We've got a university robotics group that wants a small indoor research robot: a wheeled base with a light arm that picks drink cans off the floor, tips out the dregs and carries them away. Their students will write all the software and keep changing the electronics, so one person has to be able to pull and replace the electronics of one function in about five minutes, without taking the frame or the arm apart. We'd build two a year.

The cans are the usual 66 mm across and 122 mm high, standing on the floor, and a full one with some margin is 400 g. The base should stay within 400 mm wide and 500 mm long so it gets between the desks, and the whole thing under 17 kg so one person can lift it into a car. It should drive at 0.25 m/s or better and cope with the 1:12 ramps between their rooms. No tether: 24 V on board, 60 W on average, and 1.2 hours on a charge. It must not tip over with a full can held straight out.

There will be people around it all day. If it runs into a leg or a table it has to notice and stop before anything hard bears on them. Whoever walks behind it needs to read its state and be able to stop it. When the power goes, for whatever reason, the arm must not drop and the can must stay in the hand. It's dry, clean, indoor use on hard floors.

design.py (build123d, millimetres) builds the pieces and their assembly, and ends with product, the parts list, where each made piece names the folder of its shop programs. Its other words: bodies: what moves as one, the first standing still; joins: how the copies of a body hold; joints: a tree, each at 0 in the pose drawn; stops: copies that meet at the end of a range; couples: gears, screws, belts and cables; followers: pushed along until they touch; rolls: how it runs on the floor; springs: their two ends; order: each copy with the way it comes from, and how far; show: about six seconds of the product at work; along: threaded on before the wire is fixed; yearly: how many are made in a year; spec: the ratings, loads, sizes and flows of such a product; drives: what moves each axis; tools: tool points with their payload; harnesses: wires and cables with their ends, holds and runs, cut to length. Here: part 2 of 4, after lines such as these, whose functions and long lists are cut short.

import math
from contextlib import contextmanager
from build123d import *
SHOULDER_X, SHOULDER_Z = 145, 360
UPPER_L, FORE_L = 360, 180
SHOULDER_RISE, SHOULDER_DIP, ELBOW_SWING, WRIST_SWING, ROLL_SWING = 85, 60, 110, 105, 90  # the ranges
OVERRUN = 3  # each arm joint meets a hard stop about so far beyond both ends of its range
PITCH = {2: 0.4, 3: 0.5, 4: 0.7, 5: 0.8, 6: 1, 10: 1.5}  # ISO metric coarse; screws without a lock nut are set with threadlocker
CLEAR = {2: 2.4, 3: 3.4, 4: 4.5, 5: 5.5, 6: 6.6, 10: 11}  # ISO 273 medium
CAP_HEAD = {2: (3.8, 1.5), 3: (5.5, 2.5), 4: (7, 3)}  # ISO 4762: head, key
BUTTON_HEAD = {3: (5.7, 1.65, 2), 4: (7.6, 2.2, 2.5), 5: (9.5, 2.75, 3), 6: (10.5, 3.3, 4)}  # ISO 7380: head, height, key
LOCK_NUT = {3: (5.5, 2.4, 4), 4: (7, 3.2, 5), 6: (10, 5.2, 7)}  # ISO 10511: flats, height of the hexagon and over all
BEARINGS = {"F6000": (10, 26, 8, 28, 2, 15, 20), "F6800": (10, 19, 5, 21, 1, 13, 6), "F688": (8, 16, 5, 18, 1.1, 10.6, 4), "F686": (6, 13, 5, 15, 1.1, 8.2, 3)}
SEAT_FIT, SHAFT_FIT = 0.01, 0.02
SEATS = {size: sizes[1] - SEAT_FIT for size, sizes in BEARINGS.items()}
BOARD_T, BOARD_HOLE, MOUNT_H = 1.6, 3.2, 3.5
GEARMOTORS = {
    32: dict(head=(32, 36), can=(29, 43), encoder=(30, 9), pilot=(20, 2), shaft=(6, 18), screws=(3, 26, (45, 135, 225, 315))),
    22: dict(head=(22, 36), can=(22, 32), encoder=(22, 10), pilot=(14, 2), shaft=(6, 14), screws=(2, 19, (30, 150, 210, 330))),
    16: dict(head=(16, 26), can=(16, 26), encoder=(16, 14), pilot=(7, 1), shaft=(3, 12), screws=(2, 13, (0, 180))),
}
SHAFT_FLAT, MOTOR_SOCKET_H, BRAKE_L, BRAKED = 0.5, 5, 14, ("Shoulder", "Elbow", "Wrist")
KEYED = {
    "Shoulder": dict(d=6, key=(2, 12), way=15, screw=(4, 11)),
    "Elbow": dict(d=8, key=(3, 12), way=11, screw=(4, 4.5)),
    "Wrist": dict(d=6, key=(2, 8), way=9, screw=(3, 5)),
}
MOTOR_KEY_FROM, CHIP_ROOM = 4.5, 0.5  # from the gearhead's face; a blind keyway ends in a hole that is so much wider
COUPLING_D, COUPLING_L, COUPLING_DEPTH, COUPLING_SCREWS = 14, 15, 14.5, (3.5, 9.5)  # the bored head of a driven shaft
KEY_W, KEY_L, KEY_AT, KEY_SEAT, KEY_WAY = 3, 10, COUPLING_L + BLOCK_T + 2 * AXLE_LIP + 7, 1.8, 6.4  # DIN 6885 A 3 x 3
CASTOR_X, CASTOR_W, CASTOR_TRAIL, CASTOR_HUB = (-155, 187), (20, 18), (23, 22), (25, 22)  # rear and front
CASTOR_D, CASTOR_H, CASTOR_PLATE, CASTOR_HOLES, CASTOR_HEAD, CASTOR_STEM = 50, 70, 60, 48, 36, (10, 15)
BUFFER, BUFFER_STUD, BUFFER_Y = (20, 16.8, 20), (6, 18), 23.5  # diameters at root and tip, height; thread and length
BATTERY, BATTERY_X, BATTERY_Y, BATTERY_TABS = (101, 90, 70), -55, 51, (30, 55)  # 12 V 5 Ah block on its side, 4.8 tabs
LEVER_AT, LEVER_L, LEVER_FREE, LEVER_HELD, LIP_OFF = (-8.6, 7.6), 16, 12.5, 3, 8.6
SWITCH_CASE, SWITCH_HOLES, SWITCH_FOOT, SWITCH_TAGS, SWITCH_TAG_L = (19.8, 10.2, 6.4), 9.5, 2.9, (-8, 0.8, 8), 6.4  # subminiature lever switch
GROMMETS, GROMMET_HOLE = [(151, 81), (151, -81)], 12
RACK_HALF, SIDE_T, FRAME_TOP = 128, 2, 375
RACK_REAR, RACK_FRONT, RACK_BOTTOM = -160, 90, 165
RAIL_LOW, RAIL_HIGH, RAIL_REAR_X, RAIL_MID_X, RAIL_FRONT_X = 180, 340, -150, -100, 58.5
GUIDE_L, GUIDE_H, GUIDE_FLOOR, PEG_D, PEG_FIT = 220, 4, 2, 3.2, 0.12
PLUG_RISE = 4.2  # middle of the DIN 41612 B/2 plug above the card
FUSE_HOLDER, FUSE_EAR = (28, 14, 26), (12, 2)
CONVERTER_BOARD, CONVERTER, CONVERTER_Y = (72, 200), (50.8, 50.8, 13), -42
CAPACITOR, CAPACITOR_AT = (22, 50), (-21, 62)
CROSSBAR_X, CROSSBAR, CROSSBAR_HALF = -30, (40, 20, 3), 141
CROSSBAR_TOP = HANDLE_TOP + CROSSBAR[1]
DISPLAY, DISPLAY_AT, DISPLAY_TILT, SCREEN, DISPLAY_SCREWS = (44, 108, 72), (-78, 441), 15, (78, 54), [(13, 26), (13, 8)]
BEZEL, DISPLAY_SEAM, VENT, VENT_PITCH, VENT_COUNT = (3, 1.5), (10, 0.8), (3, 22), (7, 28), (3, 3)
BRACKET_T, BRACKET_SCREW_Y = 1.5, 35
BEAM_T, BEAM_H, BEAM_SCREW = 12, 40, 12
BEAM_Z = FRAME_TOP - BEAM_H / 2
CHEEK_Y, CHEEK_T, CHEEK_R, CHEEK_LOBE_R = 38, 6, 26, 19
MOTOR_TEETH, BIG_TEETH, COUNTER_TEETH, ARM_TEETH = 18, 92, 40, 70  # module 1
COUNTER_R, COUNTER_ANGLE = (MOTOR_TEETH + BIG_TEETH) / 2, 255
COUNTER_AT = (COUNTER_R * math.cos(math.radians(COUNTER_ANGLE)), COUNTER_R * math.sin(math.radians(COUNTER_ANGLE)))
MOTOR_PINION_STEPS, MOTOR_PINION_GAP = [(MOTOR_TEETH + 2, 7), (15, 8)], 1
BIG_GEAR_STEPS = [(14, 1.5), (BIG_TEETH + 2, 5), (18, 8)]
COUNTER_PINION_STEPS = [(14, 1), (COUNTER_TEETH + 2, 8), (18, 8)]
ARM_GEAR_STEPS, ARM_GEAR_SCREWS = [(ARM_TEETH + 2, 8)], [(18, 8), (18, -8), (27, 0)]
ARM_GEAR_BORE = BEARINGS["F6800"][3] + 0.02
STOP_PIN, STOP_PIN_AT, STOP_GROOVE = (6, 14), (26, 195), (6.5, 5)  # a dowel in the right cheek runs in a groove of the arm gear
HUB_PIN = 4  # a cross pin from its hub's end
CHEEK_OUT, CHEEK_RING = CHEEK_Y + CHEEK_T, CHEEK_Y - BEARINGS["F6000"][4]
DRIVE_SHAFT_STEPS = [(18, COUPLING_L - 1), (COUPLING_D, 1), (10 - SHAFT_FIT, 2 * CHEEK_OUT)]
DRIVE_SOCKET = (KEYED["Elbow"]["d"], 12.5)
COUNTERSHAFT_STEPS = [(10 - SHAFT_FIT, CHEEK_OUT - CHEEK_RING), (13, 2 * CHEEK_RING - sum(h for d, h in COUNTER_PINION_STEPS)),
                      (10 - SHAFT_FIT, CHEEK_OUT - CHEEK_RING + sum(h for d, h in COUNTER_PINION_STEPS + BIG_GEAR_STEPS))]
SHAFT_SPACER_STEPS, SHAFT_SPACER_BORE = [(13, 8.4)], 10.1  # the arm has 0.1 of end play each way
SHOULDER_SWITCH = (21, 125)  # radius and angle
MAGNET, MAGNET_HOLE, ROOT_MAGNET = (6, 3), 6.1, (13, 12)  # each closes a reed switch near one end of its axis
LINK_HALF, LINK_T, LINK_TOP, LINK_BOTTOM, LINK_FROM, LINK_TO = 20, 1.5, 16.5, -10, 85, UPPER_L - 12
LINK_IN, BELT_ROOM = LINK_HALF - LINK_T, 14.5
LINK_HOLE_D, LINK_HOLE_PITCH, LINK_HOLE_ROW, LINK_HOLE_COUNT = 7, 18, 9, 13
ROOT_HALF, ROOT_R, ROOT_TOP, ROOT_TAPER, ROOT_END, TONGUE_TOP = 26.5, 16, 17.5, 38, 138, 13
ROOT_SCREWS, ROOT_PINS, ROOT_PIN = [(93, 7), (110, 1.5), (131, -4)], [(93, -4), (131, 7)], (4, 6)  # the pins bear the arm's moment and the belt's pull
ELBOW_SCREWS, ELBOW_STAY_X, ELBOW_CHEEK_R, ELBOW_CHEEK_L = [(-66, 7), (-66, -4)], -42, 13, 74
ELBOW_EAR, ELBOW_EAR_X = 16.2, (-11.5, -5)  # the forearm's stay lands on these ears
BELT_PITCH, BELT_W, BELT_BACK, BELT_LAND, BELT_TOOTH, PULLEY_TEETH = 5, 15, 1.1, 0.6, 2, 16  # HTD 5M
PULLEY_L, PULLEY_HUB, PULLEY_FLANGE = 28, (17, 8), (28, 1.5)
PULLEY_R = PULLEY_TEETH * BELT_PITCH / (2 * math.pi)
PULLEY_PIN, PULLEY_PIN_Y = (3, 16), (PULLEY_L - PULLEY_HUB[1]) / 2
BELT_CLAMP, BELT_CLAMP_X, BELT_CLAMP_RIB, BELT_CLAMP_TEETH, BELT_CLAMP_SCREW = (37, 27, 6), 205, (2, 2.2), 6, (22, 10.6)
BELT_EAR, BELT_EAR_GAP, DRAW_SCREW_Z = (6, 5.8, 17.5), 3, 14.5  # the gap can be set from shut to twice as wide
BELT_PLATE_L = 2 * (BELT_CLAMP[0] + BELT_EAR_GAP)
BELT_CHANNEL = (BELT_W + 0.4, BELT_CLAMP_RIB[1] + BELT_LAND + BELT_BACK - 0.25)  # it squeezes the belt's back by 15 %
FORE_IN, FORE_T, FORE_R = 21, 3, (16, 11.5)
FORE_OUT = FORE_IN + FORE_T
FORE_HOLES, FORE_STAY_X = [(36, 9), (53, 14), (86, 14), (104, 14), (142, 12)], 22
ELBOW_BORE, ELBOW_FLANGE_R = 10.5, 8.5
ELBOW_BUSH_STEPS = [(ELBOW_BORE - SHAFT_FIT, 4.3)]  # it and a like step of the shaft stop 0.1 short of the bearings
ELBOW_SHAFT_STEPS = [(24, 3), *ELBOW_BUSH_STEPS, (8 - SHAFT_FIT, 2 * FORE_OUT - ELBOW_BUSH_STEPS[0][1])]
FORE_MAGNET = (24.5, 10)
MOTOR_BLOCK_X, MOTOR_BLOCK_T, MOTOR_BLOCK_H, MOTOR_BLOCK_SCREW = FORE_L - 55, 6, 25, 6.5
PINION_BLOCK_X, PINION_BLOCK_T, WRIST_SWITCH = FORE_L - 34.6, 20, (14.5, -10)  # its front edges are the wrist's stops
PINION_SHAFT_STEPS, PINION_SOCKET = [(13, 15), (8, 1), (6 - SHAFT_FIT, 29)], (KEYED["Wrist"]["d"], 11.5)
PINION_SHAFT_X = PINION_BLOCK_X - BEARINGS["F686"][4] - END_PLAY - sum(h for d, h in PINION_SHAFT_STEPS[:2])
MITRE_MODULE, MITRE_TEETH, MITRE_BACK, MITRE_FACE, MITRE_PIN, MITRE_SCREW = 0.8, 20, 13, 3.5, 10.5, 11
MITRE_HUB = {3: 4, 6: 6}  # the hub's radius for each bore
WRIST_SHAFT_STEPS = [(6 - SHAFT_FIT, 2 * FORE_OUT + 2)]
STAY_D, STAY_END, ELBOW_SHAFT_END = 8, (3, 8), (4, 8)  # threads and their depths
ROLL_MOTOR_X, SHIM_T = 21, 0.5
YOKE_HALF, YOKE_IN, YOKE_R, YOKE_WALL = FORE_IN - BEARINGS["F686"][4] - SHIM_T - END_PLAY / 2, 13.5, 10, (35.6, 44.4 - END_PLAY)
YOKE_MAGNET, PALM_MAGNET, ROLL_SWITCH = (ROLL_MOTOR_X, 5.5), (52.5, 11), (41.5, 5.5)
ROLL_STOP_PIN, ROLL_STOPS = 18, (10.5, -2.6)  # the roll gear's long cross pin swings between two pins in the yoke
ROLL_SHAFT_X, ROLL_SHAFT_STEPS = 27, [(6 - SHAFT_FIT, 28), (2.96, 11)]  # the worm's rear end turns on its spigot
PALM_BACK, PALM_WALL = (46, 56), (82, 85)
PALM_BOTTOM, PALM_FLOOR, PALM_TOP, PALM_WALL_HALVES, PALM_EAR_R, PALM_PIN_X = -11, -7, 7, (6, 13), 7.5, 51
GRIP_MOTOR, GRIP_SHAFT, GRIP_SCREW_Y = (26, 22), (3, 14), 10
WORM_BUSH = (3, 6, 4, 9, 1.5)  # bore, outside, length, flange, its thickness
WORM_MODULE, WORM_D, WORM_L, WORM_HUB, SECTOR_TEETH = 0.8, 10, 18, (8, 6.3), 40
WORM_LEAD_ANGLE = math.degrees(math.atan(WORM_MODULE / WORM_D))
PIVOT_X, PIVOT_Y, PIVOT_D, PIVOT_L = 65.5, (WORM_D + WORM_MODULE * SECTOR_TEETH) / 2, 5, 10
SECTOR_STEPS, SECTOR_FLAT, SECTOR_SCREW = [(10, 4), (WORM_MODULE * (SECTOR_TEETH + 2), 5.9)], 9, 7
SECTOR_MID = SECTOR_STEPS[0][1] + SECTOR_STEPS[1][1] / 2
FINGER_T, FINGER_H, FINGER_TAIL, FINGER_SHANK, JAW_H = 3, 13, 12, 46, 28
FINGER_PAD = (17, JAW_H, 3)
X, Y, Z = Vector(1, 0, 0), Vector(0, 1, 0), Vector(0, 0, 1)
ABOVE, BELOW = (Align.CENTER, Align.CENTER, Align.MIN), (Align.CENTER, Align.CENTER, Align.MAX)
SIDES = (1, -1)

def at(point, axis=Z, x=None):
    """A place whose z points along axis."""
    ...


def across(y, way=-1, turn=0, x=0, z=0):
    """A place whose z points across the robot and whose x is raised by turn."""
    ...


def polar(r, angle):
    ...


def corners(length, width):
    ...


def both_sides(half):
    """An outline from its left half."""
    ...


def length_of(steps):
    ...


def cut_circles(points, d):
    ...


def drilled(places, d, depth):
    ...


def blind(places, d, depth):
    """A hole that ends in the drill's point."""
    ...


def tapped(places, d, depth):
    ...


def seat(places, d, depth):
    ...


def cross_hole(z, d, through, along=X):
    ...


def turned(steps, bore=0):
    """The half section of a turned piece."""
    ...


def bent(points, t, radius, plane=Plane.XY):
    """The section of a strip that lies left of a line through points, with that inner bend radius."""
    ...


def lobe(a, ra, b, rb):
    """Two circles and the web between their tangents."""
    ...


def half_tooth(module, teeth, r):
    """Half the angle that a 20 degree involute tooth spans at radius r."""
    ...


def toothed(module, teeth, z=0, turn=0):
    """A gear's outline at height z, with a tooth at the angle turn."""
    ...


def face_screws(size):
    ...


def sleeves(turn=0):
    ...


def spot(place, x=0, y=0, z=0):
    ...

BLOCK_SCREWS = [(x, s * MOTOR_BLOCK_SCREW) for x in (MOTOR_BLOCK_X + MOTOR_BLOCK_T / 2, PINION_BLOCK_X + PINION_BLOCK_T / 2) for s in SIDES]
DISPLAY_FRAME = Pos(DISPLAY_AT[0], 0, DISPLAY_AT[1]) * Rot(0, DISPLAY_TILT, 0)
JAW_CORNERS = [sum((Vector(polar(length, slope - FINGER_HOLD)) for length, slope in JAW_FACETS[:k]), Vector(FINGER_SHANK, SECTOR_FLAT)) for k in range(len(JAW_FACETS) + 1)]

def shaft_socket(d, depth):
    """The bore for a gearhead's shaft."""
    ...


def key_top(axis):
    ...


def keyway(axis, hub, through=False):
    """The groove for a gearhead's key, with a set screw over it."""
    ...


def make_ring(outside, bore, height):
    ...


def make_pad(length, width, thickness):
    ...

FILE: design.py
def make_display_bracket():
    half, foot = DISPLAY[1] / 2, CROSSBAR[0] / 2 - 2
    screws = [spot(Pos(-CROSSBAR_X, 0, -CROSSBAR_TOP) * DISPLAY_FRAME, x, 0, z) for x, z in DISPLAY_SCREWS]
    with BuildPart() as bracket:
        extrude(bent([(half, 50), (half, BRACKET_T), (-half, BRACKET_T), (-half, 50)], BRACKET_T, BRACKET_T, Plane.YZ), 50, both=True)
        with BuildSketch(Plane.XZ) as cheek:
            Polygon((-foot, 0), (foot, 0), (foot, 9), (-18, 44), (-35, 44), (-42, 9), (-foot, 9), align=None)
            Polygon((-20, 14), (5, 14), (-17, 35), align=None, mode=Mode.SUBTRACT)
            fillet(cheek.vertices().filter_by(lambda v: v.Y > 1), 2)
        extrude(amount=DISPLAY[1], both=True, mode=Mode.INTERSECT)
        drilled([at((p.X, s * (half + BRACKET_T), p.Z), Y * s) for p in screws for s in SIDES], CLEAR[3], BRACKET_T)
        drilled([at((x, y, BRACKET_T)) for x, y in corners(CROSSBAR[0] / 2, 2 * BRACKET_SCREW_Y)], CLEAR[3], BRACKET_T)
    return bracket.part


# ================================================================ shoulder
def make_shoulder_beam():
    with BuildPart() as beam:
        Box(BEAM_T, 2 * RACK_HALF, BEAM_H)
        tapped([at((0, y, z), (0, y, 0)) for y, z in corners(2 * RACK_HALF, 2 * BEAM_SCREW)], 4, 12)
        drilled([at((BEAM_T / 2, y, z), X) for y, z in corners(2 * CHEEK_Y + CHEEK_T, 2 * BEAM_SCREW) + [(s * (CHEEK_Y + CHEEK_T / 2), 0) for s in SIDES]], CLEAR[3], BEAM_T)
        drilled([at((BEAM_T / 2, y, 0), X) for y in (-96, -66, -16, 16, 66, 96)], 20, BEAM_T)
    return beam.part


def cheek_outline():
    with BuildSketch() as outline:
        add(lobe((0, 0), CHEEK_R, COUNTER_AT, CHEEK_LOBE_R))
        with Locations((0, BEAM_Z - SHOULDER_Z)):
            Rectangle(SHOULDER_X - RACK_FRONT, BEAM_H, align=(Align.MAX, Align.CENTER))
        edges = [BEAM_Z - SHOULDER_Z + s * BEAM_H / 2 for s in SIDES]
        fillet([v for v in outline.vertices() if v.X > RACK_FRONT - SHOULDER_X + 1 and min(abs(v.Y - e) for e in edges) < 0.01], 8)
    return outline.sketch


def make_shoulder_cheek():
    with BuildPart() as cheek:
        extrude(cheek_outline(), CHEEK_T)
        for z, way in ((CHEEK_T, Z), (0, -Z)):
            seat([at((0, 0, z), way), at((*COUNTER_AT, z), way)], SEATS["F6000"], CHEEK_T)
        drilled([at((x, y, CHEEK_T)) for x, y in sleeves(COUNTER_ANGLE - 180)], 3, CHEEK_T)
        drilled([at((*polar(*SHOULDER_SWITCH), CHEEK_T))], 2, CHEEK_T)
        seat([at((*polar(*STOP_PIN_AT), CHEEK_T))], STOP_PIN[0] - SEAT_FIT, CHEEK_T)
        tapped([at((RACK_FRONT - SHOULDER_X, BEAM_Z - SHOULDER_Z + k * BEAM_SCREW, CHEEK_T / 2), -X) for k in (-1, 0, 1)], 3, 10)
    return cheek.part


def make_motor_pinion():
    with BuildPart() as pinion:
        extrude(toothed(1, MOTOR_TEETH), length_of(MOTOR_PINION_STEPS))
        revolve(turned(MOTOR_PINION_STEPS, KEYED["Shoulder"]["d"]), Axis.Z, mode=Mode.INTERSECT)
        keyway("Shoulder", MOTOR_PINION_STEPS[-1][0], through=True)
    return pinion.part


def make_big_gear():
    with BuildPart() as gear:
        extrude(toothed(1, BIG_TEETH), length_of(BIG_GEAR_STEPS))
        revolve(turned(BIG_GEAR_STEPS, 10), Axis.Z, mode=Mode.INTERSECT)
        cross_hole(length_of(BIG_GEAR_STEPS) - HUB_PIN, 3, BIG_GEAR_STEPS[-1][0])
    return gear.part


def make_counter_pinion():
    with BuildPart() as pinion:
        extrude(toothed(1, COUNTER_TEETH), length_of(COUNTER_PINION_STEPS))
        revolve(turned(COUNTER_PINION_STEPS, 10), Axis.Z, mode=Mode.INTERSECT)
        cross_hole(length_of(COUNTER_PINION_STEPS) - HUB_PIN, 3, COUNTER_PINION_STEPS[-1][0])
    return pinion.part


def stop_arc():
    """The way of the stop pin over the arm gear."""
    radius, angle = STOP_PIN_AT
    return Edge.make_circle(radius, start_angle=angle - SHOULDER_RISE - OVERRUN, end_angle=angle + SHOULDER_DIP + OVERRUN)


def stop_groove():
    with BuildSketch(Plane.XY.offset(length_of(ARM_GEAR_STEPS))) as groove:
        SlotArc(stop_arc(), STOP_GROOVE[0])
    return groove.sketch


def make_arm_gear():
    with BuildPart() as gear:
        extrude(toothed(1, ARM_TEETH), length_of(ARM_GEAR_STEPS))
        revolve(turned(ARM_GEAR_STEPS, ARM_GEAR_BORE), Axis.Z, mode=Mode.INTERSECT)  # centred by the bearing's flange
        with Locations(*ARM_GEAR_SCREWS):
            Hole(CLEAR[4] / 2)
        extrude(stop_groove(), STOP_GROOVE[1], dir=-Z, mode=Mode.SUBTRACT)
    return gear.part


def make_countershaft():
    with BuildPart() as shaft:
        revolve(turned(COUNTERSHAFT_STEPS), Axis.Z)
        cross_hole(length_of(COUNTERSHAFT_STEPS) - HUB_PIN, 3, 10)
        cross_hole(length_of(COUNTERSHAFT_STEPS[:2]) + HUB_PIN, 3, 10)
    return shaft.part


def make_shoulder_shaft():
    """The arm swings on it, and it turns the elbow's belt."""
    with BuildPart() as shaft:
        revolve(turned(DRIVE_SHAFT_STEPS), Axis.Z)
        shaft_socket(*DRIVE_SOCKET)
        keyway("Elbow", DRIVE_SHAFT_STEPS[0][0])
        cross_hole(COUPLING_L + CHEEK_OUT - PULLEY_PIN_Y, PULLEY_PIN[0], 10)
    return shaft.part


def make_shaft_spacer():
    with BuildPart() as spacer:
        revolve(turned(SHAFT_SPACER_STEPS, SHAFT_SPACER_BORE), Axis.Z)
    return spacer.part


# ================================================================ upper link
def root_plan():
    with BuildSketch() as plan:
        Polygon(*both_sides([(-ROOT_R, ROOT_HALF), (ROOT_TAPER, ROOT_HALF), (LINK_FROM - 3, LINK_IN), (ROOT_END, LINK_IN)]), align=None)
        fillet(plan.vertices().filter_by(lambda v: 0 < v.X < LINK_FROM), 20)
    return plan.sketch


def root_side():
    with BuildSketch() as side:
        Polygon((-ROOT_R, -ROOT_R), (ROOT_END, LINK_BOTTOM + 1), (ROOT_END, ROOT_TOP), (-ROOT_R, ROOT_TOP), align=None)
        fillet(side.vertices().sort_by(Axis.Y)[0], ROOT_R - 2)
    return side.sketch


def make_arm_root():
    with BuildPart() as root:
        extrude(root_plan(), ROOT_TOP, both=True)
        extrude(Plane.XZ * root_side(), ROOT_HALF, both=True, mode=Mode.INTERSECT)
        with Locations((0, 0, LINK_TOP - LINK_T)):  # the belt's channel
            Box(3 * ROOT_END, 2 * BELT_ROOM, 3 * ROOT_R, align=BELOW, mode=Mode.SUBTRACT)
        with Locations((LINK_FROM - 1, 0, TONGUE_TOP)):  # two tongues reach into the link
            Box(ROOT_END, 2 * ROOT_HALF, ROOT_R, align=(Align.MIN, Align.CENTER, Align.MIN), mode=Mode.SUBTRACT)
        seat([at((0, s * ROOT_HALF, 0), Y * s) for s in SIDES], SEATS["F6800"], ROOT_HALF)
        tapped([at((x, -ROOT_HALF, z), -Y) for x, z in ARM_GEAR_SCREWS], 4, 9)
        drilled([at((x, s * LINK_IN, z), Y * s) for x, z in ROOT_SCREWS for s in SIDES], 3, LINK_IN)
        drilled([at((x, LINK_IN, z), Y) for x, z in ROOT_PINS], ROOT_PIN[0], 2 * LINK_IN)
        blind([across(ROOT_HALF, 1, 0, *ROOT_MAGNET)], MAGNET_HOLE, MAGNET[1])
    return root.part


def make_upper_link():
    inside = LINK_TOP - LINK_T
    section = [(-LINK_IN, LINK_BOTTOM), (-LINK_IN, inside), (LINK_IN, inside), (LINK_IN, LINK_BOTTOM)]
    with BuildPart() as link:
        extrude(bent(section, LINK_T, LINK_T, Plane.YZ.offset(LINK_FROM)), LINK_TO - LINK_FROM, dir=X)
        with BuildSketch(Plane.XY.offset(inside)):
            with Locations(*[(LINK_FROM + LINK_HOLE_PITCH * (k + 1 - abs(row) / 2), row * LINK_HOLE_ROW) for row in (-1, 0, 1) for k in range(LINK_HOLE_COUNT + abs(row))]):
                Circle(LINK_HOLE_D / 2)
        extrude(amount=LINK_T, mode=Mode.SUBTRACT)
        with BuildSketch(Plane.XZ):
            with Locations(*ROOT_PINS):  # drilled after bending, in the same jig as the root's
                Circle(ROOT_PIN[0] / 2)
            with Locations(*ROOT_SCREWS, *[(UPPER_L + x, z) for x, z in ELBOW_SCREWS + [(ELBOW_STAY_X, 0)]]):
                Circle(CLEAR[3] / 2)
        extrude(amount=LINK_HALF, both=True, mode=Mode.SUBTRACT)
    return link.part


def make_elbow_cheek():
    thickness = LINK_IN - BELT_ROOM
    with BuildPart() as cheek:
        with BuildSketch() as outline:
            Polygon((-ELBOW_CHEEK_L, LINK_BOTTOM), (0, -ELBOW_CHEEK_R), (0, ELBOW_CHEEK_R), (-ELBOW_CHEEK_L, ELBOW_CHEEK_R), align=None)
            fillet(outline.vertices().group_by(Axis.X)[0], 3)
            Circle(ELBOW_CHEEK_R)
            Polygon(*both_sides([*[(x, ELBOW_EAR) for x in ELBOW_EAR_X], (0, ELBOW_CHEEK_R)]), align=None)
            cut_circles(ELBOW_SCREWS, 3)
            cut_circles([(ELBOW_STAY_X, 0)], CLEAR[3])
            cut_circles([(-24, 0)], 14)
        extrude(amount=thickness)
        seat([at((0, 0, thickness))], SEATS["F688"], thickness)
    return cheek.part


def make_stay(length):
    with BuildPart() as stay:
        revolve(turned([(STAY_D, length)]), Axis.Z)
        tapped([at((0, 0, length)), at((0, 0, 0), -Z)], *STAY_END)
    return stay.part


def make_link_stay():
    return make_stay(2 * BELT_ROOM)


def make_belt_clamp():
    """Its ribs lie between the teeth of one end of the belt. Its ears straddle the belt: one bears a draw screw's head, the other takes its twin's screw."""
    (length, width, height), (rib, depth), (x, y) = BELT_CLAMP, BELT_CLAMP_RIB, BELT_CLAMP_SCREW
    onward = (Align.MIN, Align.CENTER, Align.MIN)
    with BuildPart() as clamp:
        Box(length, width, height - depth, align=onward)
        with Locations(*[(0, s * y) for s in SIDES]):
            Box(*BELT_EAR, align=onward)
        with Locations(*[(length - rib - k * BELT_PITCH, 0) for k in range(BELT_CLAMP_TEETH)]):
            Box(rib, BELT_W, height, align=onward)
        drilled([at((x, s * y, height)) for s in SIDES], 3, height)
        for s, d in zip(SIDES, (CLEAR[3], 3)):
            drilled([at((BELT_EAR[0], s * y, DRAW_SCREW_Z), X)], d, BELT_EAR[0])
    return clamp.part


def belt_plate_outline():
    """It is notched for the clamps' ears."""
    with BuildSketch() as outline:
        Rectangle(BELT_PLATE_L, BELT_CLAMP[1])
        with Locations(*[(0, s * BELT_W) for s in SIDES]):
            RectangleRounded(2 * (BELT_EAR[0] + BELT_EAR_GAP + 3), BELT_W, 3, mode=Mode.SUBTRACT)
    return outline.sketch


def belt_plate_slots():
    with BuildSketch() as slots:
        with GridLocations(2 * BELT_CLAMP_SCREW[0] + BELT_EAR_GAP, 2 * BELT_CLAMP_SCREW[1], 2, 2):
            SlotCenterToCenter(BELT_EAR_GAP, CLEAR[3])
    return slots.sketch


def make_belt_plate():
    """Its lands seat on the clamps, so the screws draw up on metal."""
    with BuildPart() as plate:
        extrude(belt_plate_outline(), BELT_CLAMP[2])
        Box(BELT_PLATE_L, *BELT_CHANNEL, align=ABOVE, mode=Mode.SUBTRACT)
        extrude(belt_plate_slots(), BELT_CLAMP[2], mode=Mode.SUBTRACT)
    return plate.part


# ================================================================ forearm
def make_forearm_stay():
    return make_stay(2 * FORE_IN)


def make_elbow_shaft():
    with BuildPart() as shaft:
        revolve(turned(ELBOW_SHAFT_STEPS), Axis.Z)
        with PolarLocations(ELBOW_FLANGE_R, 3):
            Hole(CLEAR[3] / 2)
        cross_hole(ELBOW_SHAFT_STEPS[0][1] + FORE_OUT + PULLEY_PIN_Y, PULLEY_PIN[0], 8, Y)
        tapped([at((0, 0, length_of(ELBOW_SHAFT_STEPS)))], *ELBOW_SHAFT_END)
    return shaft.part


def make_elbow_bush():
    with BuildPart() as bush:
        revolve(turned(ELBOW_BUSH_STEPS, 8), Axis.Z)
    return bush.part


def make_forearm_plate():
    with BuildPart() as plate:
        with BuildSketch():
            add(lobe((0, 0), FORE_R[0], (FORE_L, 0), FORE_R[1]))
            for x, d in FORE_HOLES:
                cut_circles([(x, 0)], d)
            cut_circles([polar(ELBOW_FLANGE_R, a) for a in (0, 120, 240)], 3)
            cut_circles([FORE_MAGNET], MAGNET_HOLE)
            cut_circles([(FORE_STAY_X, 0), *BLOCK_SCREWS], CLEAR[3])
        extrude(amount=FORE_T)
        seat([at((0, 0, FORE_T))], ELBOW_BORE, FORE_T)
        seat([at((FORE_L, 0, FORE_T))], SEATS["F686"], FORE_T)
    return plate.part


def make_motor_block():
    with BuildPart() as block:
        Box(2 * FORE_IN, MOTOR_BLOCK_H, MOTOR_BLOCK_T, align=ABOVE)
        seat([at((0, 0, 0), -Z)], GEARMOTORS[22]["pilot"][0], MOTOR_BLOCK_T)
        drilled([at((x, y, 0), -Z) for x, y in face_screws(22)], CLEAR[2], MOTOR_BLOCK_T)
        tapped([at((x, y, MOTOR_BLOCK_T / 2), (x, 0, 0)) for x, y in corners(2 * FORE_IN, 2 * MOTOR_BLOCK_SCREW)], 3, 6.5)
    return block.part


def make_pinion_block():
    """Its two bearings take the mitre gears' tooth force off the gearhead."""
    with BuildPart() as block:
        Box(2 * FORE_IN, MOTOR_BLOCK_H, PINION_BLOCK_T, align=ABOVE)
        seat([at((0, 0, PINION_BLOCK_T)), at((0, 0, 0), -Z)], SEATS["F686"], PINION_BLOCK_T)
        tapped([at((x, y, PINION_BLOCK_T / 2), (x, 0, 0)) for x, y in corners(2 * FORE_IN, 2 * MOTOR_BLOCK_SCREW)], 3, 6.5)
        tapped([at((WRIST_SWITCH[1], MOTOR_BLOCK_H / 2, WRIST_SWITCH[0]), Y)], 2, 4)
    return block.part


def make_pinion_shaft():
    with BuildPart() as shaft:
        revolve(turned(PINION_SHAFT_STEPS), Axis.Z)
        shaft_socket(*PINION_SOCKET)
        keyway("Wrist", PINION_SHAFT_STEPS[0][0])
        cross_hole(FORE_L - MITRE_PIN - PINION_SHAFT_X, 2, 6)
    return shaft.part


def make_wrist_shaft():
    middle = length_of(WRIST_SHAFT_STEPS) / 2
    with BuildPart() as shaft:
        revolve(turned(WRIST_SHAFT_STEPS), Axis.Z)
        for y in (-MITRE_PIN, (YOKE_HALF + YOKE_IN) / 2):
            cross_hole(middle + y, 2, 6)
    return shaft.part


# ================================================================ wrist and hand
def yoke_plan():
    with BuildSketch() as plan:
        Polygon(*both_sides([(YOKE_WALL[0], YOKE_IN), (-YOKE_R, YOKE_IN), (-YOKE_R, YOKE_HALF), (YOKE_WALL[1], YOKE_HALF)]), align=None)
        fillet(plan.vertices().filter_by(lambda v: v.X > 0), 4.5)
    return plan.sketch


def yoke_side():
    with BuildSketch() as side:
        Rectangle(YOKE_WALL[1], 2 * YOKE_R, align=(Align.MIN, Align.CENTER))
        Circle(YOKE_R)
    return side.sketch


def make_wrist_yoke():
    arm, middle = YOKE_HALF - YOKE_IN, (YOKE_HALF + YOKE_IN) / 2
    with BuildPart() as yoke:
        extrude(yoke_plan(), YOKE_R, both=True)
        extrude(Plane.XZ * yoke_side(), YOKE_HALF, both=True, mode=Mode.INTERSECT)
        seat([at((0, YOKE_HALF, 0), Y)], 6, 2 * YOKE_HALF)
        seat([at((YOKE_WALL[1], 0, 0), X)], SEATS["F686"], YOKE_WALL[1] - YOKE_WALL[0])
        seat([at((ROLL_MOTOR_X, YOKE_HALF, 0), Y)], GEARMOTORS[16]["pilot"][0], arm)
        drilled([at((ROLL_MOTOR_X + x, YOKE_HALF, z), Y) for x, z in face_screws(16)], CLEAR[2], arm)
        drilled([at((ROLL_MOTOR_X + x, -YOKE_HALF, z), -Y) for x, z in face_screws(16)], 4.5, arm)  # the motor's screws and their key pass here
        drilled([at((0, middle, YOKE_R))], 2, 2 * YOKE_R)
        drilled([at((YOKE_WALL[1], s * ROLL_STOPS[0], ROLL_STOPS[1]), X) for s in SIDES], 2, YOKE_WALL[1] - YOKE_WALL[0] + 2)
        drilled([across(-YOKE_HALF, -1, 0, *YOKE_MAGNET)], MAGNET_HOLE, arm)
    return yoke.part


def make_roll_shaft():
    with BuildPart() as shaft:
        revolve(turned(ROLL_SHAFT_STEPS), Axis.Z)
        for x in (ROLL_MOTOR_X + MITRE_PIN, PALM_PIN_X):
            cross_hole(x - ROLL_SHAFT_X, 2, 6)
    return shaft.part


def palm_plan():
    ear = PIVOT_Y + PALM_EAR_R
    with BuildSketch() as plan:
        Polygon(*both_sides([(PALM_BACK[0], 14), (PIVOT_X - 3, ear), (PIVOT_X + 3, ear), (PALM_WALL[1], 17)]), align=None)
        fillet(plan.vertices(), 5)
    return plan.sketch

def palm_walls():
    with BuildSketch() as walls:
        for span, half in zip((PALM_BACK, PALM_WALL), PALM_WALL_HALVES):
            with Locations((sum(span) / 2, 0)):
                Rectangle(span[1] - span[0], 2 * half)
    return walls.sketch


def make_palm():
    with BuildPart() as palm:
        extrude(Pos(0, 0, PALM_BOTTOM) * palm_plan(), PALM_FLOOR - PALM_BOTTOM, dir=Z)
        extrude(Pos(0, 0, PALM_FLOOR) * palm_walls(), PALM_TOP - PALM_FLOOR)  # the worm thrusts against these walls
        seat([at((PALM_BACK[0], 0, 0), -X)], 6, PALM_BACK[1] - PALM_BACK[0])
        drilled([at((PALM_WALL[1], 0, 0), X)], WORM_BUSH[1], PALM_WALL[1] - PALM_WALL[0])
        drilled([at((PALM_WALL[1], s * GRIP_SCREW_Y, 0), X) for s in SIDES], CLEAR[2], PALM_WALL[1] - PALM_WALL[0])
        drilled([at((PALM_PIN_X, 0, PALM_TOP))], 2, PALM_TOP - PALM_BOTTOM)
        drilled([at((PIVOT_X, s * PIVOT_Y, 0)) for s in SIDES], 4, -PALM_BOTTOM)
        drilled([at((*PALM_MAGNET, 0))], MAGNET_HOLE, -PALM_BOTTOM)
    return palm.part


def sector_flat_angle(side):
    """A single-start worm meets the two sectors half a tooth apart."""
    return 90 if side > 0 else -90 + 180 / SECTOR_TEETH


def make_sector(side):
    twist = math.degrees(math.tan(math.radians(WORM_LEAD_ANGLE)) / (WORM_MODULE * SECTOR_TEETH / 2))
    flat = Rot(0, 0, sector_flat_angle(side))
    with BuildPart() as sector:
        loft([toothed(WORM_MODULE, SECTOR_TEETH, z, twist * (z - SECTOR_MID)) for z in (SECTOR_STEPS[0][1], length_of(SECTOR_STEPS))], ruled=True)
        Cylinder(SECTOR_STEPS[0][0] / 2, SECTOR_STEPS[0][1], align=ABOVE)
        seat([at((0, 0, length_of(SECTOR_STEPS))), at((0, 0, 0), -Z)], PIVOT_D, PIVOT_L)
        with Locations(flat * Pos(SECTOR_FLAT, 0)):
            Box(20, 40, 30, align=(Align.MIN, Align.CENTER, Align.CENTER), mode=Mode.SUBTRACT)
        tapped([flat * at((SECTOR_FLAT, s * SECTOR_SCREW, SECTOR_MID), X) for s in SIDES], 3, 7)
    return sector.part


def make_left_sector():
    return make_sector(1)


def make_right_sector():
    return make_sector(-1)


def make_finger():
    tip = JAW_CORNERS[-1]
    with BuildPart() as finger:
        extrude(bent([(-FINGER_TAIL, SECTOR_FLAT), *JAW_CORNERS], FINGER_T, FINGER_T), JAW_H / 2, both=True)
        with BuildSketch(Plane.XZ):
            Polygon(*both_sides([(-FINGER_TAIL, FINGER_H / 2), (FINGER_SHANK - 14, FINGER_H / 2), (FINGER_SHANK - 8, JAW_H / 2), (tip.X + 5, JAW_H / 2)]), align=None)
            cut_circles([(s * SECTOR_SCREW, 0) for s in SIDES], CLEAR[3])
        extrude(amount=tip.X, both=True, mode=Mode.INTERSECT)
        fillet([e for e in finger.edges() if abs(e.length - FINGER_T) < 0.01 and not -FINGER_TAIL + 1 < e.center().X < tip.X - 1], 3)
    return finger.part


def make_finger_pad():
    return make_pad(*FINGER_PAD)


# ================================================================ bought parts
def key_socket(z, key, depth):
    with BuildSketch(Plane.XY.offset(z)) as hexagon:
        RegularPolygon(key / 2, 6, major_radius=False)
    extrude(hexagon.sketch, -depth, mode=Mode.SUBTRACT)


def make_cap_screw(d, length):
    head, key = CAP_HEAD[d]
    with BuildPart() as screw:
        Cylinder(head / 2, d, align=ABOVE)
        Cylinder(d / 2, length, align=BELOW)
        key_socket(d, key, 0.55 * d)
    return screw.part


def make_button_screw(d, length):
    head, height, key = BUTTON_HEAD[d]
    with BuildPart() as screw:
        with BuildSketch(Plane.XZ):
            Polygon((0, -length), (d / 2, -length), (d / 2, 0), (head / 2, 0), (head / 2, 0.3), (0.38 * head, 0.7 * height), (0.23 * head, height), (0, height), align=None)
        revolve(axis=Axis.Z)
        key_socket(height, key, 0.6 * height)
    return screw.part


def make_sunk_screw(d, length):
    with BuildPart() as screw:
        Cone(d / 2, 1.12 * d, 0.62 * d, align=BELOW)
        Cylinder(d / 2, length, align=BELOW)
        key_socket(0, BUTTON_HEAD[d][2], 0.45 * d)
    return screw.part


def make_set_screw(d, length):
    with BuildPart() as screw:
        Cylinder(d / 2, length, align=BELOW)
        chamfer(screw.edges().sort_by(Axis.Z)[0], 0.2 * d)
        key_socket(0, d / 2, 0.4 * length)
    return screw.part


def make_pivot_screw():
    with BuildPart() as screw:
        Cylinder(2, 4, align=BELOW)
        Cylinder(PIVOT_D / 2 - 0.02, PIVOT_L, align=ABOVE)
        with Locations((0, 0, PIVOT_L)):
            Cylinder(4.5, 3, align=ABOVE)
        key_socket(PIVOT_L + 3, 2.5, 2)
    return screw.part


def make_hexagon(flats, height, bore):
    """A nut, or a standoff that is tapped through."""
    with BuildPart() as nut:
        with BuildSketch():
            RegularPolygon(flats / 2, 6, major_radius=False)
            Circle(bore / 2, mode=Mode.SUBTRACT)
        extrude(amount=height)
    return nut.part


def make_lock_nut(d):
    flats, hexagon, height = LOCK_NUT[d]
    with BuildPart() as nut:
        add(make_hexagon(flats, hexagon, d))
        add(make_ring(0.9 * flats, d, height))
    return nut.part


def make_board_standoff(height):
    with BuildPart() as standoff:
        with BuildSketch():
            RegularPolygon(2.75, 6, major_radius=False)
        extrude(amount=height)
        Cylinder(1.5, 5, align=BELOW)
        drilled([at((0, 0, height))], 3, 6)
    return standoff.part


def make_spring_pin(d, length):
    # slit and a tenth larger until it is driven in; drawn closed and as fitted
    with BuildPart() as pin:
        Cylinder(d / 2, length)
        chamfer(pin.edges().filter_by(GeomType.CIRCLE), 0.1 * d)
        Hole(0.3 * d)
    return pin.part


def make_dowel(d, length):
    with BuildPart() as dowel:
        Cylinder(d / 2, length, align=ABOVE)
        chamfer(dowel.edges().filter_by(GeomType.CIRCLE), 0.1 * d)
    return dowel.part


def make_key():
    # tight in its P9 seat; drawn at the nominal width
    with BuildPart() as key:
        with BuildSketch():
            SlotOverall(KEY_L, KEY_W)
        extrude(amount=KEY_W)
    return key.part


def make_magnet(d, height):
    with BuildPart() as magnet:
        Cylinder(d / 2, height, align=ABOVE)
        chamfer(magnet.edges().filter_by(GeomType.CIRCLE), 0.15)
    return magnet.part


def make_outer_ring(size):
    """The flange stands on z = 0."""
    # balls, cage and shields are drawn as part of this ring
    bore, outside, width, flange, lip, inner, grams = BEARINGS[size]
    with BuildPart() as ring:
        Cylinder(outside / 2, width - lip, align=BELOW)
        Cylinder(flange / 2, lip, align=ABOVE)
        Hole(inner / 2 + 0.05)
    return ring.part


def make_inner_ring(size):
    bore, outside, width, flange, lip, inner, grams = BEARINGS[size]
    with BuildPart() as ring:
        with Locations((0, 0, lip)):
            Cylinder(inner / 2, width, align=BELOW)
        Hole(bore / 2)
    return ring.part


def motor_socket(size):
    """The mouth of the socket on a gearmotor's encoder."""
    m = GEARMOTORS[size]
    return at((0, m["encoder"][0] / 2 + MOTOR_SOCKET_H, -m["head"][1] - m["can"][1] - m["encoder"][1] / 2), Y, X)


def make_gearhead(size, shaft=None):
    m = GEARMOTORS[size]
    with BuildPart() as head:
        Cylinder(m["head"][0] / 2, m["head"][1], align=BELOW)
        chamfer(head.edges().filter_by(GeomType.CIRCLE), 0.3)
        Cylinder(m["pilot"][0] / 2 - 0.02, m["pilot"][1], align=ABOVE)
        drilled([at((0, 0, m["pilot"][1]))], (shaft or m["shaft"][0]) + 0.1, m["pilot"][1] + 8.05)
        drilled([at((x, y, 0)) for x, y in face_screws(size)], m["screws"][0], 6)
    return head.part


def make_motor(size, brake=False):
    """The motor behind a gearhead, with its encoder, its socket and, on the three that bear the arm, a brake in the end cap."""
    m = GEARMOTORS[size]
    with BuildPart() as motor:
        with Locations((0, 0, -m["head"][1])):
            Cylinder(m["can"][0] / 2, m["can"][1], align=BELOW)
            with Locations((0, 0, -m["can"][1])):
                Cylinder(m["encoder"][0] / 2, m["encoder"][1] + BRAKE_L * brake, align=BELOW)
        chamfer(motor.edges().sort_by(Axis.Z)[0], 0.8)
        with Locations(motor_socket(size)):
            Box(*((22.5 if brake else 17.5, 6) if size == 32 else (14 if brake else 11, 4)), MOTOR_SOCKET_H + (6 if brake else 4), align=BELOW)  # JST XH 8, XH 6, ZH 8 or ZH 6
    return motor.part


def make_motor_shaft(d, length):
    with BuildPart() as shaft:
        Cylinder(d / 2, length, align=ABOVE)
        Cylinder(d / 2, 8, align=BELOW)
        with Locations((d / 2 - SHAFT_FLAT, 0, 5)):
            Box(d, d, length, align=(Align.MIN, Align.CENTER, Align.MIN), mode=Mode.SUBTRACT)
    return shaft.part


def make_keyed_shaft(axis, size):
    # the key comes fitted in its seat and is drawn as part of the shaft
    d, (width, length) = KEYED[axis]["d"], KEYED[axis]["key"]
    with BuildPart() as shaft:
        Cylinder(d / 2, GEARMOTORS[size]["shaft"][1], align=ABOVE)
        Cylinder(d / 2, 8, align=BELOW)
        with BuildSketch(Plane((key_top(axis), 0, MOTOR_KEY_FROM + length / 2), x_dir=Z, z_dir=X)):
            SlotOverall(length, width)
        extrude(amount=-width)
    return shaft.part


GRIP_SOCKET = at((0, GRIP_MOTOR[0] / 2 + 1, 3 - GRIP_MOTOR[1]), Y, X)
GRIP_SCREWS = [at((s * GRIP_SCREW_Y, 0, 0)) for s in SIDES]


def make_grip_motor():
    with BuildPart() as motor:
        Cylinder(GRIP_MOTOR[0] / 2, GRIP_MOTOR[1], align=BELOW)
        fillet(motor.edges().sort_by(Axis.Z)[0], 1.5)
        drilled([at((0, 0, 0))], GRIP_SHAFT[0] + 0.1, 8.05)
        drilled(GRIP_SCREWS, 2, 4)
        with Locations(GRIP_SOCKET):
            Box(11, 4, 6, align=BELOW)  # JST ZH
    return motor.part


def make_worm_bush():
    """The flange stands on z = 0."""
    # sold oversize for an H7 hole; drawn as fitted
    bore, outside, length, flange, lip = WORM_BUSH
    with BuildPart() as bush:
        Cylinder(outside / 2, length - lip, align=BELOW)
        Cylinder(flange / 2, lip, align=ABOVE)
        Hole(bore / 2 + 0.015)
    return bush.part


def make_worm():
    """Right-handed, one start; a groove faces +x where the sectors' pivots lie."""
    lead, r, m = math.pi * WORM_MODULE, WORM_D / 2, WORM_MODULE
    half = lambda h: lead / 4 + 0.015 + h * math.tan(math.radians(20))
    with BuildPart() as groove:
        with BuildLine() as turn:
            Helix(lead, lead, r)
        with BuildSketch(Plane.XZ):
            Polygon(*both_sides([(r + h, half(h)) for h in (-1.25 * m, 1.1 * m)]), align=None)
        sweep(path=turn.line, is_frenet=True)
    with BuildPart() as worm:
        Cylinder(r + m, WORM_L, rotation=(0, 0, 40), align=ABOVE)
        for k in range(-5, 4):
            with Locations((0, 0, PIVOT_X - PALM_BACK[1] - 0.1 + k * lead)):
                add(groove.part, mode=Mode.SUBTRACT)
        with Locations((0, 0, WORM_L)):
            Cylinder(WORM_HUB[0] / 2 - 0.05, WORM_HUB[1], align=ABOVE)
        Hole(1.5)
        drilled([at((r, 0, WORM_L + WORM_HUB[1] / 2), X)], 3, r)
    return worm.part


def make_mitre_gear(bore):
    """The cone's apex is the origin. Bore 6 is pinned and has a tooth on x; the roll pinion has a gap and a set screw there."""
    m, cone = MITRE_MODULE, MITRE_MODULE * MITRE_TEETH / math.sqrt(2)
    virtual, hub, toe = MITRE_TEETH * math.sqrt(2), MITRE_HUB[bore], 1 - MITRE_FACE / cone
    heel = lambda h, f=1: (f * (cone + h) / math.sqrt(2), f * (cone - h) / math.sqrt(2))
    flank = [(heel(h)[0] / heel(h)[1], 180 / MITRE_TEETH - math.sqrt(2) * half_tooth(m, virtual, cone + h) + 0.15) for h in (-1.25 * m, -0.6 * m, 0, 0.55 * m, 1.1 * m)]
    with BuildPart() as gap:
        for z in (4, 10):
            with BuildSketch(Plane.XY.offset(z)):
                Polygon(*both_sides([polar(z * slope, a) for slope, a in flank]), align=None)
        loft(ruled=True)
    with BuildPart() as gear:
        with BuildSketch(Plane.XZ):
            front, back = heel(-1.5 * m, toe), heel(-1.5 * m)
            Polygon((bore / 2, front[1]), front, heel(m, toe), heel(m), back, (hub, back[1]), (hub, MITRE_BACK), (bore / 2, MITRE_BACK), align=None)
        revolve(axis=Axis.Z)
        with PolarLocations(0, MITRE_TEETH, 180 / MITRE_TEETH if bore == 6 else 0):
            add(gap.part, mode=Mode.SUBTRACT)
        if bore == 6:
            cross_hole(MITRE_PIN, 2, 2 * hub)
        else:
            drilled([at((hub, 0, MITRE_SCREW), X)], 3, hub)
    return gear.part


def make_pulley(bore):
    """The hub stands on z = 0."""
    (hub, hub_l), (flange, flange_t) = PULLEY_HUB, PULLEY_FLANGE
    with BuildPart() as pulley:
        with BuildSketch(Plane.XY.offset(hub_l)):
            Circle(PULLEY_R - BELT_LAND)
            with PolarLocations(PULLEY_R - BELT_LAND, PULLEY_TEETH):
                SlotOverall(2 * BELT_TOOTH + 0.4, 3.2, mode=Mode.SUBTRACT)
        extrude(amount=PULLEY_L - hub_l)
        with Locations((0, 0, hub_l), (0, 0, PULLEY_L - flange_t)):
            Cylinder(flange / 2, flange_t, align=ABOVE)
        Cylinder(hub / 2, hub_l, rotation=(0, 0, 180), align=ABOVE)
        Hole(bore / 2)
        cross_hole(hub_l / 2, PULLEY_PIN[0], hub)
    return pulley.part


def make_belt():
    land = PULLEY_R - BELT_LAND
    tooth = ((-1.5, 0), (-0.8, BELT_TOOTH), (0.8, BELT_TOOTH), (1.5, 0))
    run = [(0, land), *[(x + u, land - h) for x in range(2 * BELT_PITCH, UPPER_L - BELT_PITCH, BELT_PITCH) for u, h in tooth], (UPPER_L, land)]
    with BuildPart() as belt:
        with BuildSketch():
            with Locations((UPPER_L / 2, 0)):
                SlotCenterToCenter(UPPER_L, 2 * (PULLEY_R + BELT_BACK))
            edges = [e for s in SIDES for e in Wire.make_polygon([(x, s * y) for x, y in run], close=False).edges()]
            # the teeth that lie in the pulleys are left out
            edges += [Edge.make_three_point_arc((x, land), (x + out, 0), (x, -land)) for x, out in ((0, -land), (UPPER_L, land))]
            add(Face(Wire(edges)), mode=Mode.SUBTRACT)
        extrude(amount=BELT_W)
    return belt.part


CASTOR_AXLES = [Pos(x, 0, CASTOR_D / 2 - CASTOR_H) * Rot(90, 0, 0) for x in (-CASTOR_TRAIL[0], CASTOR_TRAIL[1])]


def make_castor_plate():
    with BuildPart() as plate:
        with BuildSketch():
            RectangleRounded(CASTOR_PLATE, CASTOR_PLATE, 5)
            cut_circles(corners(CASTOR_HOLES, CASTOR_HOLES), 6.2)
        extrude(amount=-2)
        with BuildSketch(Plane.XZ):  # upper race and king pin
            Polygon((0, -14), (6, -14), (6, -12.1), (4, -12.1), (4, -5.9), (18, -5.9), (15, -2), (0, -2), align=None)
        revolve(axis=Axis.Z)
    return plate.part


def make_castor_fork():
    low, trail, hub, axle = CASTOR_D / 2 - CASTOR_H - 8, CASTOR_TRAIL[0], CASTOR_HUB[0], CASTOR_AXLES[0]
    with BuildPart() as fork:
        with BuildSketch(Plane.XZ) as leg:
            Polygon((-20, -10), (-trail - 9, low), (-trail + 6, low), (20, -18), (20, -10), align=None)
            fillet(leg.vertices().group_by(Axis.Y)[0], 6)
        extrude(amount=hub / 2 + 2, both=True)
        with Locations((0, 0, -12)):
            Box(2 * CASTOR_D, hub, CASTOR_H, align=BELOW, mode=Mode.SUBTRACT)
        with Locations((0, 0, -10)):
            Cone(19.5, 18, 4, align=ABOVE)
        drilled([at((0, 0, 0))], 8.2, 12)
        with Locations(axle):
            Cylinder(3, hub + 13.6)
        with Locations(*[axle * at((0, 0, s * (hub / 2 + 2)), Z * s) for s in SIDES]):
            add(make_hexagon(9.6, 3.9, 5))
    return fork.part


def make_castor_wheel():
    width, axle = CASTOR_W[0], CASTOR_AXLES[0]
    with BuildPart() as wheel:
        with Locations(axle):
            Cylinder(CASTOR_D / 2, width)
        fillet(wheel.edges().filter_by(GeomType.CIRCLE), 3.2)
        drilled([axle * at((0, 0, s * width / 2), Z * s) for s in SIDES], 33, 6)
        with Locations(axle):
            Cylinder(7.4, CASTOR_HUB[0] - 0.4)
            Hole(3.1)
    return wheel.part


def make_front_castor_head():
    r, (d, length) = CASTOR_HEAD / 2, CASTOR_STEM
    with BuildPart() as head:
        with BuildSketch(Plane.XZ) as section:  # stem, upper race and king pin
            Polygon((0, -8.4), (8.5, -8.4), (8.5, -6.4), (6, -6.4), (6, -4), (r, -4), (r, 0), (d / 2, 0), (d / 2, length - 1), (d / 2 - 1, length), (0, length), align=None)
            fillet(section.vertices().sort_by_distance((r, 0, 0))[0], 2)
        revolve(axis=Axis.Z)
    return head.part


def make_front_castor_fork():
    top, sheet, hub, axle = -4.2, 2, CASTOR_HUB[1], CASTOR_AXLES[1]
    with BuildPart() as fork:
        with BuildSketch(Plane.XZ):
            with Locations((0, top - sheet / 2)):
                Rectangle(0.7 * CASTOR_HEAD, sheet)
            with Locations((axle.position.X, axle.position.Z)):
                Circle(7.8)
            make_hull()
        extrude(amount=hub / 2 + sheet, both=True)
        with Locations((0, 0, top)):
            Cylinder(CASTOR_HEAD / 2, sheet, align=BELOW)
        with Locations(axle):
            Cylinder(5.1, hub + 8.8)
        with Locations((0, 0, top - sheet)):
            Box(2 * CASTOR_D, hub, CASTOR_H, align=BELOW, mode=Mode.SUBTRACT)
        drilled([at((0, 0, 0))], 12.2, 12)
        with Locations(axle):
            Cylinder(3, hub)
    return fork.part


def make_front_castor_wheel():
    width, axle = CASTOR_W[1], CASTOR_AXLES[1]
    with BuildPart() as wheel:
        with Locations(axle):
            Cylinder(CASTOR_D / 2, width)
        fillet(wheel.edges().filter_by(GeomType.CIRCLE), 3.6)
        drilled([axle * at((0, 0, s * width / 2), Z * s) for s in SIDES], 37, width / 4)
        with Locations(axle):
            Cylinder(6.9, CASTOR_HUB[1] - 0.4)
            Hole(3.1)
    return wheel.part


def make_buffer():
    """Its plate seats on z = 0, and the rubber hangs below."""
    root, tip, height = BUFFER
    with BuildPart() as buffer:
        Cone(tip / 2, root / 2, height, align=BELOW)
        fillet(buffer.edges().group_by(Axis.Z)[0], 1.2)
        drilled([at((0, 0, 0))], root - 2, 1.5)
    return buffer.part


def make_buffer_stud():
    with BuildPart() as stud:
        Cylinder(BUFFER_STUD[0] / 2, BUFFER_STUD[1], align=ABOVE)
        Cylinder(BUFFER[0] / 2 - 1, 1.5, align=BELOW)
    return stud.part


def make_threaded_rod(d, length):
    with BuildPart() as rod:
        Cylinder(d / 2, length, align=BELOW)
    return rod.part


def battery_tab(side):
    return at((-BATTERY[0] / 2 - 6, side * BATTERY_TABS[0], BATTERY_TABS[1]), -X, Y)


def make_battery():
    with BuildPart() as battery:
        Box(*BATTERY, align=ABOVE)
        fillet(battery.edges().filter_by(Axis.X), 3)
        with Locations(*[battery_tab(s) for s in SIDES]):
            Box(4.8, 0.8, 6, align=BELOW)
    return battery.part


def make_bumper_switch():
    """Its holes lie on x, its lever toward +y, its tags toward -y."""
    middle = SWITCH_CASE[2] / 2
    with BuildPart() as switch:
        with Locations((0, -SWITCH_FOOT)):
            Box(*SWITCH_CASE, align=(Align.CENTER, Align.MIN, Align.MIN))
        drilled([at((s * SWITCH_HOLES / 2, 0, 0), -Z) for s in SIDES], 2.35, SWITCH_CASE[2])
        with Locations((*LEVER_AT, middle)):
            Cylinder(0.65, 3.8, mode=Mode.SUBTRACT)
        with Locations(*[(x, -SWITCH_FOOT - SWITCH_TAG_L / 2, middle) for x in SWITCH_TAGS]):
            Box(0.5, SWITCH_TAG_L, 3.2)
    return switch.part


def make_switch_lever():
    with BuildPart() as lever:
        with Locations(Pos(*LEVER_AT, SWITCH_CASE[2] / 2) * Rot(0, 0, LEVER_HELD)):
            Cylinder(0.6, 3.6)
            Box(LEVER_L, 0.3, 3.6, align=(Align.MIN, Align.CENTER, Align.CENTER))
    return lever.part


FUSE_LEADS = [at((FUSE_EAR[0] / 2 + FUSE_HOLDER[0] * (s > 0), 0, 9), X * s, Y) for s in (-1, 1)]


def make_fuse_holder():
    """Its ear lies on z = 0; the fuse sits under the cap."""
    length, width, height = FUSE_HOLDER
    with BuildPart() as holder:
        with Locations((FUSE_EAR[0] / 2 + length / 2, 0)):
            Box(length, width, height / 2, align=ABOVE)
            Box(length - 3, width - 3, height, align=ABOVE)
        fillet(holder.edges().group_by(Axis.Z)[-1], 2)
        Box(FUSE_EAR[0], *FUSE_EAR, align=ABOVE)
        Hole(CLEAR[3] / 2)
    return holder.part


def make_grommet(panel):
    r = GROMMET_HOLE / 2
    with BuildPart() as grommet:
        with BuildSketch(Plane.XZ) as section:
            Polygon((r - 2, -2), (r + 2, -2), (r + 2, 0), (r, 0), (r, panel), (r + 2, panel), (r + 2, panel + 2), (r - 2, panel + 2), align=None)
            fillet(section.vertices().group_by(Axis.X)[-1], 0.8)
        revolve(axis=Axis.Z)
    return grommet.part


def make_card_guide():
    span = RAIL_FRONT_X - RAIL_REAR_X
    with BuildPart() as guide:
        Box(GUIDE_L, 6, GUIDE_H, align=ABOVE)
        with Locations((0, 0, GUIDE_FLOOR)):
            Box(GUIDE_L, BOARD_T + 0.3, GUIDE_H, align=ABOVE, mode=Mode.SUBTRACT)
        with GridLocations(span, 0, 2, 1):
            Cylinder((PEG_D + PEG_FIT) / 2, 5, align=BELOW)
    return guide.part


def make_card_plug():
    """DIN 41612 B/2, angled; the card's edge is x = 0."""
    with BuildPart() as plug:
        with Locations((1, 0, PLUG_RISE)):
            Box(14, 47, 2 * PLUG_RISE)
        with Locations((-3, 0)):
            Box(6, 54, 2.5, align=ABOVE)
        with Locations((5.4, 0, PLUG_RISE)):
            Box(10, 44.6, 6.2, mode=Mode.SUBTRACT)
    return plug.part


def make_card_socket():
    with BuildPart() as socket:
        Box(5.9, 44.3, 11.5, align=ABOVE)
        Box(8, 54, 3, align=ABOVE)
    return socket.part


def make_converter():
    with BuildPart() as converter:
        Box(*CONVERTER, align=ABOVE)
        with Locations((0, 0, CONVERTER[2])):
            with GridLocations(6, 0, 9, 1):
                Box(1.5, CONVERTER[1], 6, align=ABOVE)
    return converter.part


def make_capacitor():
    d, length = CAPACITOR
    with BuildPart() as capacitor:
        with Locations((0, 0, d / 2)):
            Cylinder(d / 2, length, rotation=(90, 0, 0))
            fillet(capacitor.edges().filter_by(GeomType.CIRCLE), 1.5)
            Box(1, length + 6, 1)
        with GridLocations(0, length + 5, 1, 2):
            Box(1, 1, d / 2, align=ABOVE)
        Box(6, length - 10, 1, align=ABOVE)
    return capacitor.part


def make_sonar_head():
    """A 16 mm transducer in its angled holder."""
    with BuildPart() as head:
        Box(10, 14, 5, align=ABOVE)
        with Locations((0, 0, 10)):
            Cylinder(8, 12, rotation=(0, 90, 0))
        drilled([at((6, 0, 10), X)], 13, 1.5)
    return head.part


DISPLAY_SOCKET = at((-8, 0, -DISPLAY[2] / 2 - 3), -Z, Y)


def make_display():
    depth, width, height = DISPLAY
    with BuildPart() as case:
        Box(*DISPLAY)
        fillet(case.edges().filter_by(Axis.Y), 3)
        with BuildSketch(Plane.YZ.offset(DISPLAY_SEAM[0] - depth / 2)):  # the seam between front frame and back
            Rectangle(width, height)
            RectangleRounded(width - 2 * DISPLAY_SEAM[1], height - 2 * DISPLAY_SEAM[1], 1, mode=Mode.SUBTRACT)
        extrude(amount=DISPLAY_SEAM[1], mode=Mode.SUBTRACT)
        with BuildSketch(Plane.XY.offset(height / 2)):
            with Locations((DISPLAY_SEAM[0] / 2, 0)):
                with GridLocations(*VENT_PITCH, *VENT_COUNT):
                    RectangleRounded(*VENT, 1)
        extrude(amount=-2, mode=Mode.SUBTRACT)
        with Locations(at((-depth / 2, 0, 0), -X, Y)):
            Box(SCREEN[0] + 2 * BEZEL[0], SCREEN[1] + 2 * BEZEL[0], BEZEL[1], align=ABOVE)
            Box(*SCREEN, 4, mode=Mode.SUBTRACT)
        with Locations(*[at((-depth / 2, width / 2 - 7.5, z), -X) for z in (-16, 0, 16)]):
            Cylinder(3.5, 1.5, align=ABOVE)
        drilled([at((x, s * width / 2, z), Y * s) for x, z in DISPLAY_SCREWS for s in SIDES], 3, 6)
        with Locations(DISPLAY_SOCKET):
            Box(40.6, 9, 3, align=BELOW)  # IEC 60603-13 header, 26 poles
    return case.part


def make_screen():
    with BuildPart() as screen:
        with Locations(at((1 - DISPLAY[0] / 2, 0, 0), -X, Y)):
            Box(*SCREEN, 1, align=BELOW)
    return screen.part


STOP_NUT_Z, STOP_TAGS, MAIN_SWITCH_TILT, MAIN_SWITCH_TABS = 2, (8.8, 13.3), 13, (-9.5, 0)


def make_stop_body():
    """The collar seats on z = 0."""
    with BuildPart() as body:
        Cylinder(10, 5, align=ABOVE)
        fillet(body.edges().group_by(Axis.Z)[-1], 1.2)
        Cylinder(8, 9.5, align=BELOW)
        drilled([at((0, 0, 5))], 13.4, 5)
    return body.part


def make_stop_button():
    with BuildPart() as button:
        with BuildSketch(Plane.XZ) as section:  # it goes in by 4 and latches; drawn fixed and released
            Polygon((0, 4.2), (6.6, 4.2), (6.6, 13), (15, 13), (15, 27), (0, 27), align=None)
            for z, r in ((27, 7), (13, 1.5)):
                fillet(section.vertices().sort_by_distance((15, z, 0))[0], r)
        revolve(axis=Axis.Z)
    return button.part


def make_stop_nut():
    with BuildPart() as nut:
        with BuildSketch(Plane.XY.offset(-STOP_NUT_Z)):
            Circle(10)
            with PolarLocations(10, 12):
                Circle(1, mode=Mode.SUBTRACT)
            Circle(8, mode=Mode.SUBTRACT)
        extrude(amount=-4)
    return nut.part


def make_stop_contacts():
    """The block that latches onto the button's end."""
    with BuildPart() as block:
        with BuildSketch(Plane.XY.offset(-9.5)):
            RectangleRounded(20, 20, 2)
        extrude(amount=-6)
        with Locations((0, 0, -28)):
            Box(17.3, 17.8, 12.5, align=ABOVE)
            with GridLocations(*STOP_TAGS, 2, 2):
                Box(2.8, 0.5, 6, align=BELOW)
    return block.part


def make_main_switch():
    """A toggle switch whose body seats on the panel's back at z = 0."""
    with BuildPart() as switch:
        Box(29, 17.5, 20, align=BELOW)
        Cylinder(6, 12, align=ABOVE)
        with Locations(Pos(0, 0, 7.8) * Rot(0, -MAIN_SWITCH_TILT, 0)):  # the lever snaps over; drawn fixed
            Cone(2, 3, 21, align=ABOVE)
        with Locations(*[(x, 0, -20) for x in MAIN_SWITCH_TABS]):
            Box(0.8, 6.3, 8, align=BELOW)
    return switch.part


HOME_LEAD = at((-11, 0, 1.5), -X, Y)


def make_home_switch():
    """A flat reed switch with one screw hole."""
    with BuildPart() as switch:
        with Locations((-4, 0)):
            Box(14, 6, 3, align=ABOVE)
        Hole(CLEAR[2] / 2)
    return switch.part


def make_tie_mount():
    """The bundle lies along x on its bridge."""
    with BuildPart() as mount:
        Box(10, 10, 1, align=ABOVE)
        Box(7, 4, MOUNT_H, align=ABOVE)
        with Locations((0, 0, 1)):
            Box(3.5, 4, 1.5, align=ABOVE, mode=Mode.SUBTRACT)
    return mount.part


# ================================================================ parts list
SHEET, BAR, SECTION = "aluminium 5052-H32", "aluminium 6061-T6", "aluminium 6063-T6"
STAINLESS, BRASS = "stainless steel 303", "brass C360"
PIECES = {}


def made(material, finish, *names, **words):
    for name in names:
        PIECES[name] = {"folder": name.lower().replace(" ", "_"), "material": material, "finish": finish, **words}


def bought(name, sold_as, material, finish, grams, **words):
    PIECES[name] = {"bought": sold_as, "material": material, "finish": finish, "grams": grams, **words}


def thread(place, d, depth, male=False, pitch=None):
    return {"male": male, "d": d, "pitch": pitch or PITCH[d], "from": list(spot(place)), "to": list(spot(place, z=-depth))}


made(SHEET, "aluminium", "Battery strap", "Bumper", "Deck", "Rack side", "Retaining bar", "Rear panel", "Front cover", "Display bracket", "Upper link", "Finger", "Battery tray",
     "Spring bridge", "Left tongue", "Right tongue")
made(BAR, "aluminium", "Base plate", "Axle block", "Wheel", "Motor plate", "Spring post", "Post tie", "Rack rail", "Top rail", "Shoulder beam",
     "Shoulder cheek", "Shaft spacer", "Arm root", "Elbow cheek", "Link stay", "Forearm stay", "Forearm plate", "Motor block", "Wrist yoke",
     "Handle", "Castor pad", "Bumper stop", "Belt clamp", "Belt plate", "Axle spacer", "Castor rocker", "Rocker bar", "Pinion block", "Spring guide")
made(BAR, "#8a7f45 anodised aluminium", "Palm")
made(SECTION, "aluminium", "Post", "Crossbar")
made(STAINLESS, "stainless steel", "Axle", "Countershaft", "Shoulder shaft", "Elbow shaft", "Wrist shaft", "Roll shaft", "Pinion shaft", "Elbow bush")
made("steel C45", "blackened steel", "Motor pinion", "Counter pinion", "Arm gear")
made(BRASS, "brass", "Big gear", "Left sector", "Right sector", "Rocker lug")
made("spring steel", "steel", "Castor spring")
made("phosphor bronze", "bronze", "Bumper spring", flexible=True)
made("foam", "black rubber", "Bumper rubber", "Battery pad")
made("rubber NR", "#4a4038 rubber", "Tyre", "Rebound pad")
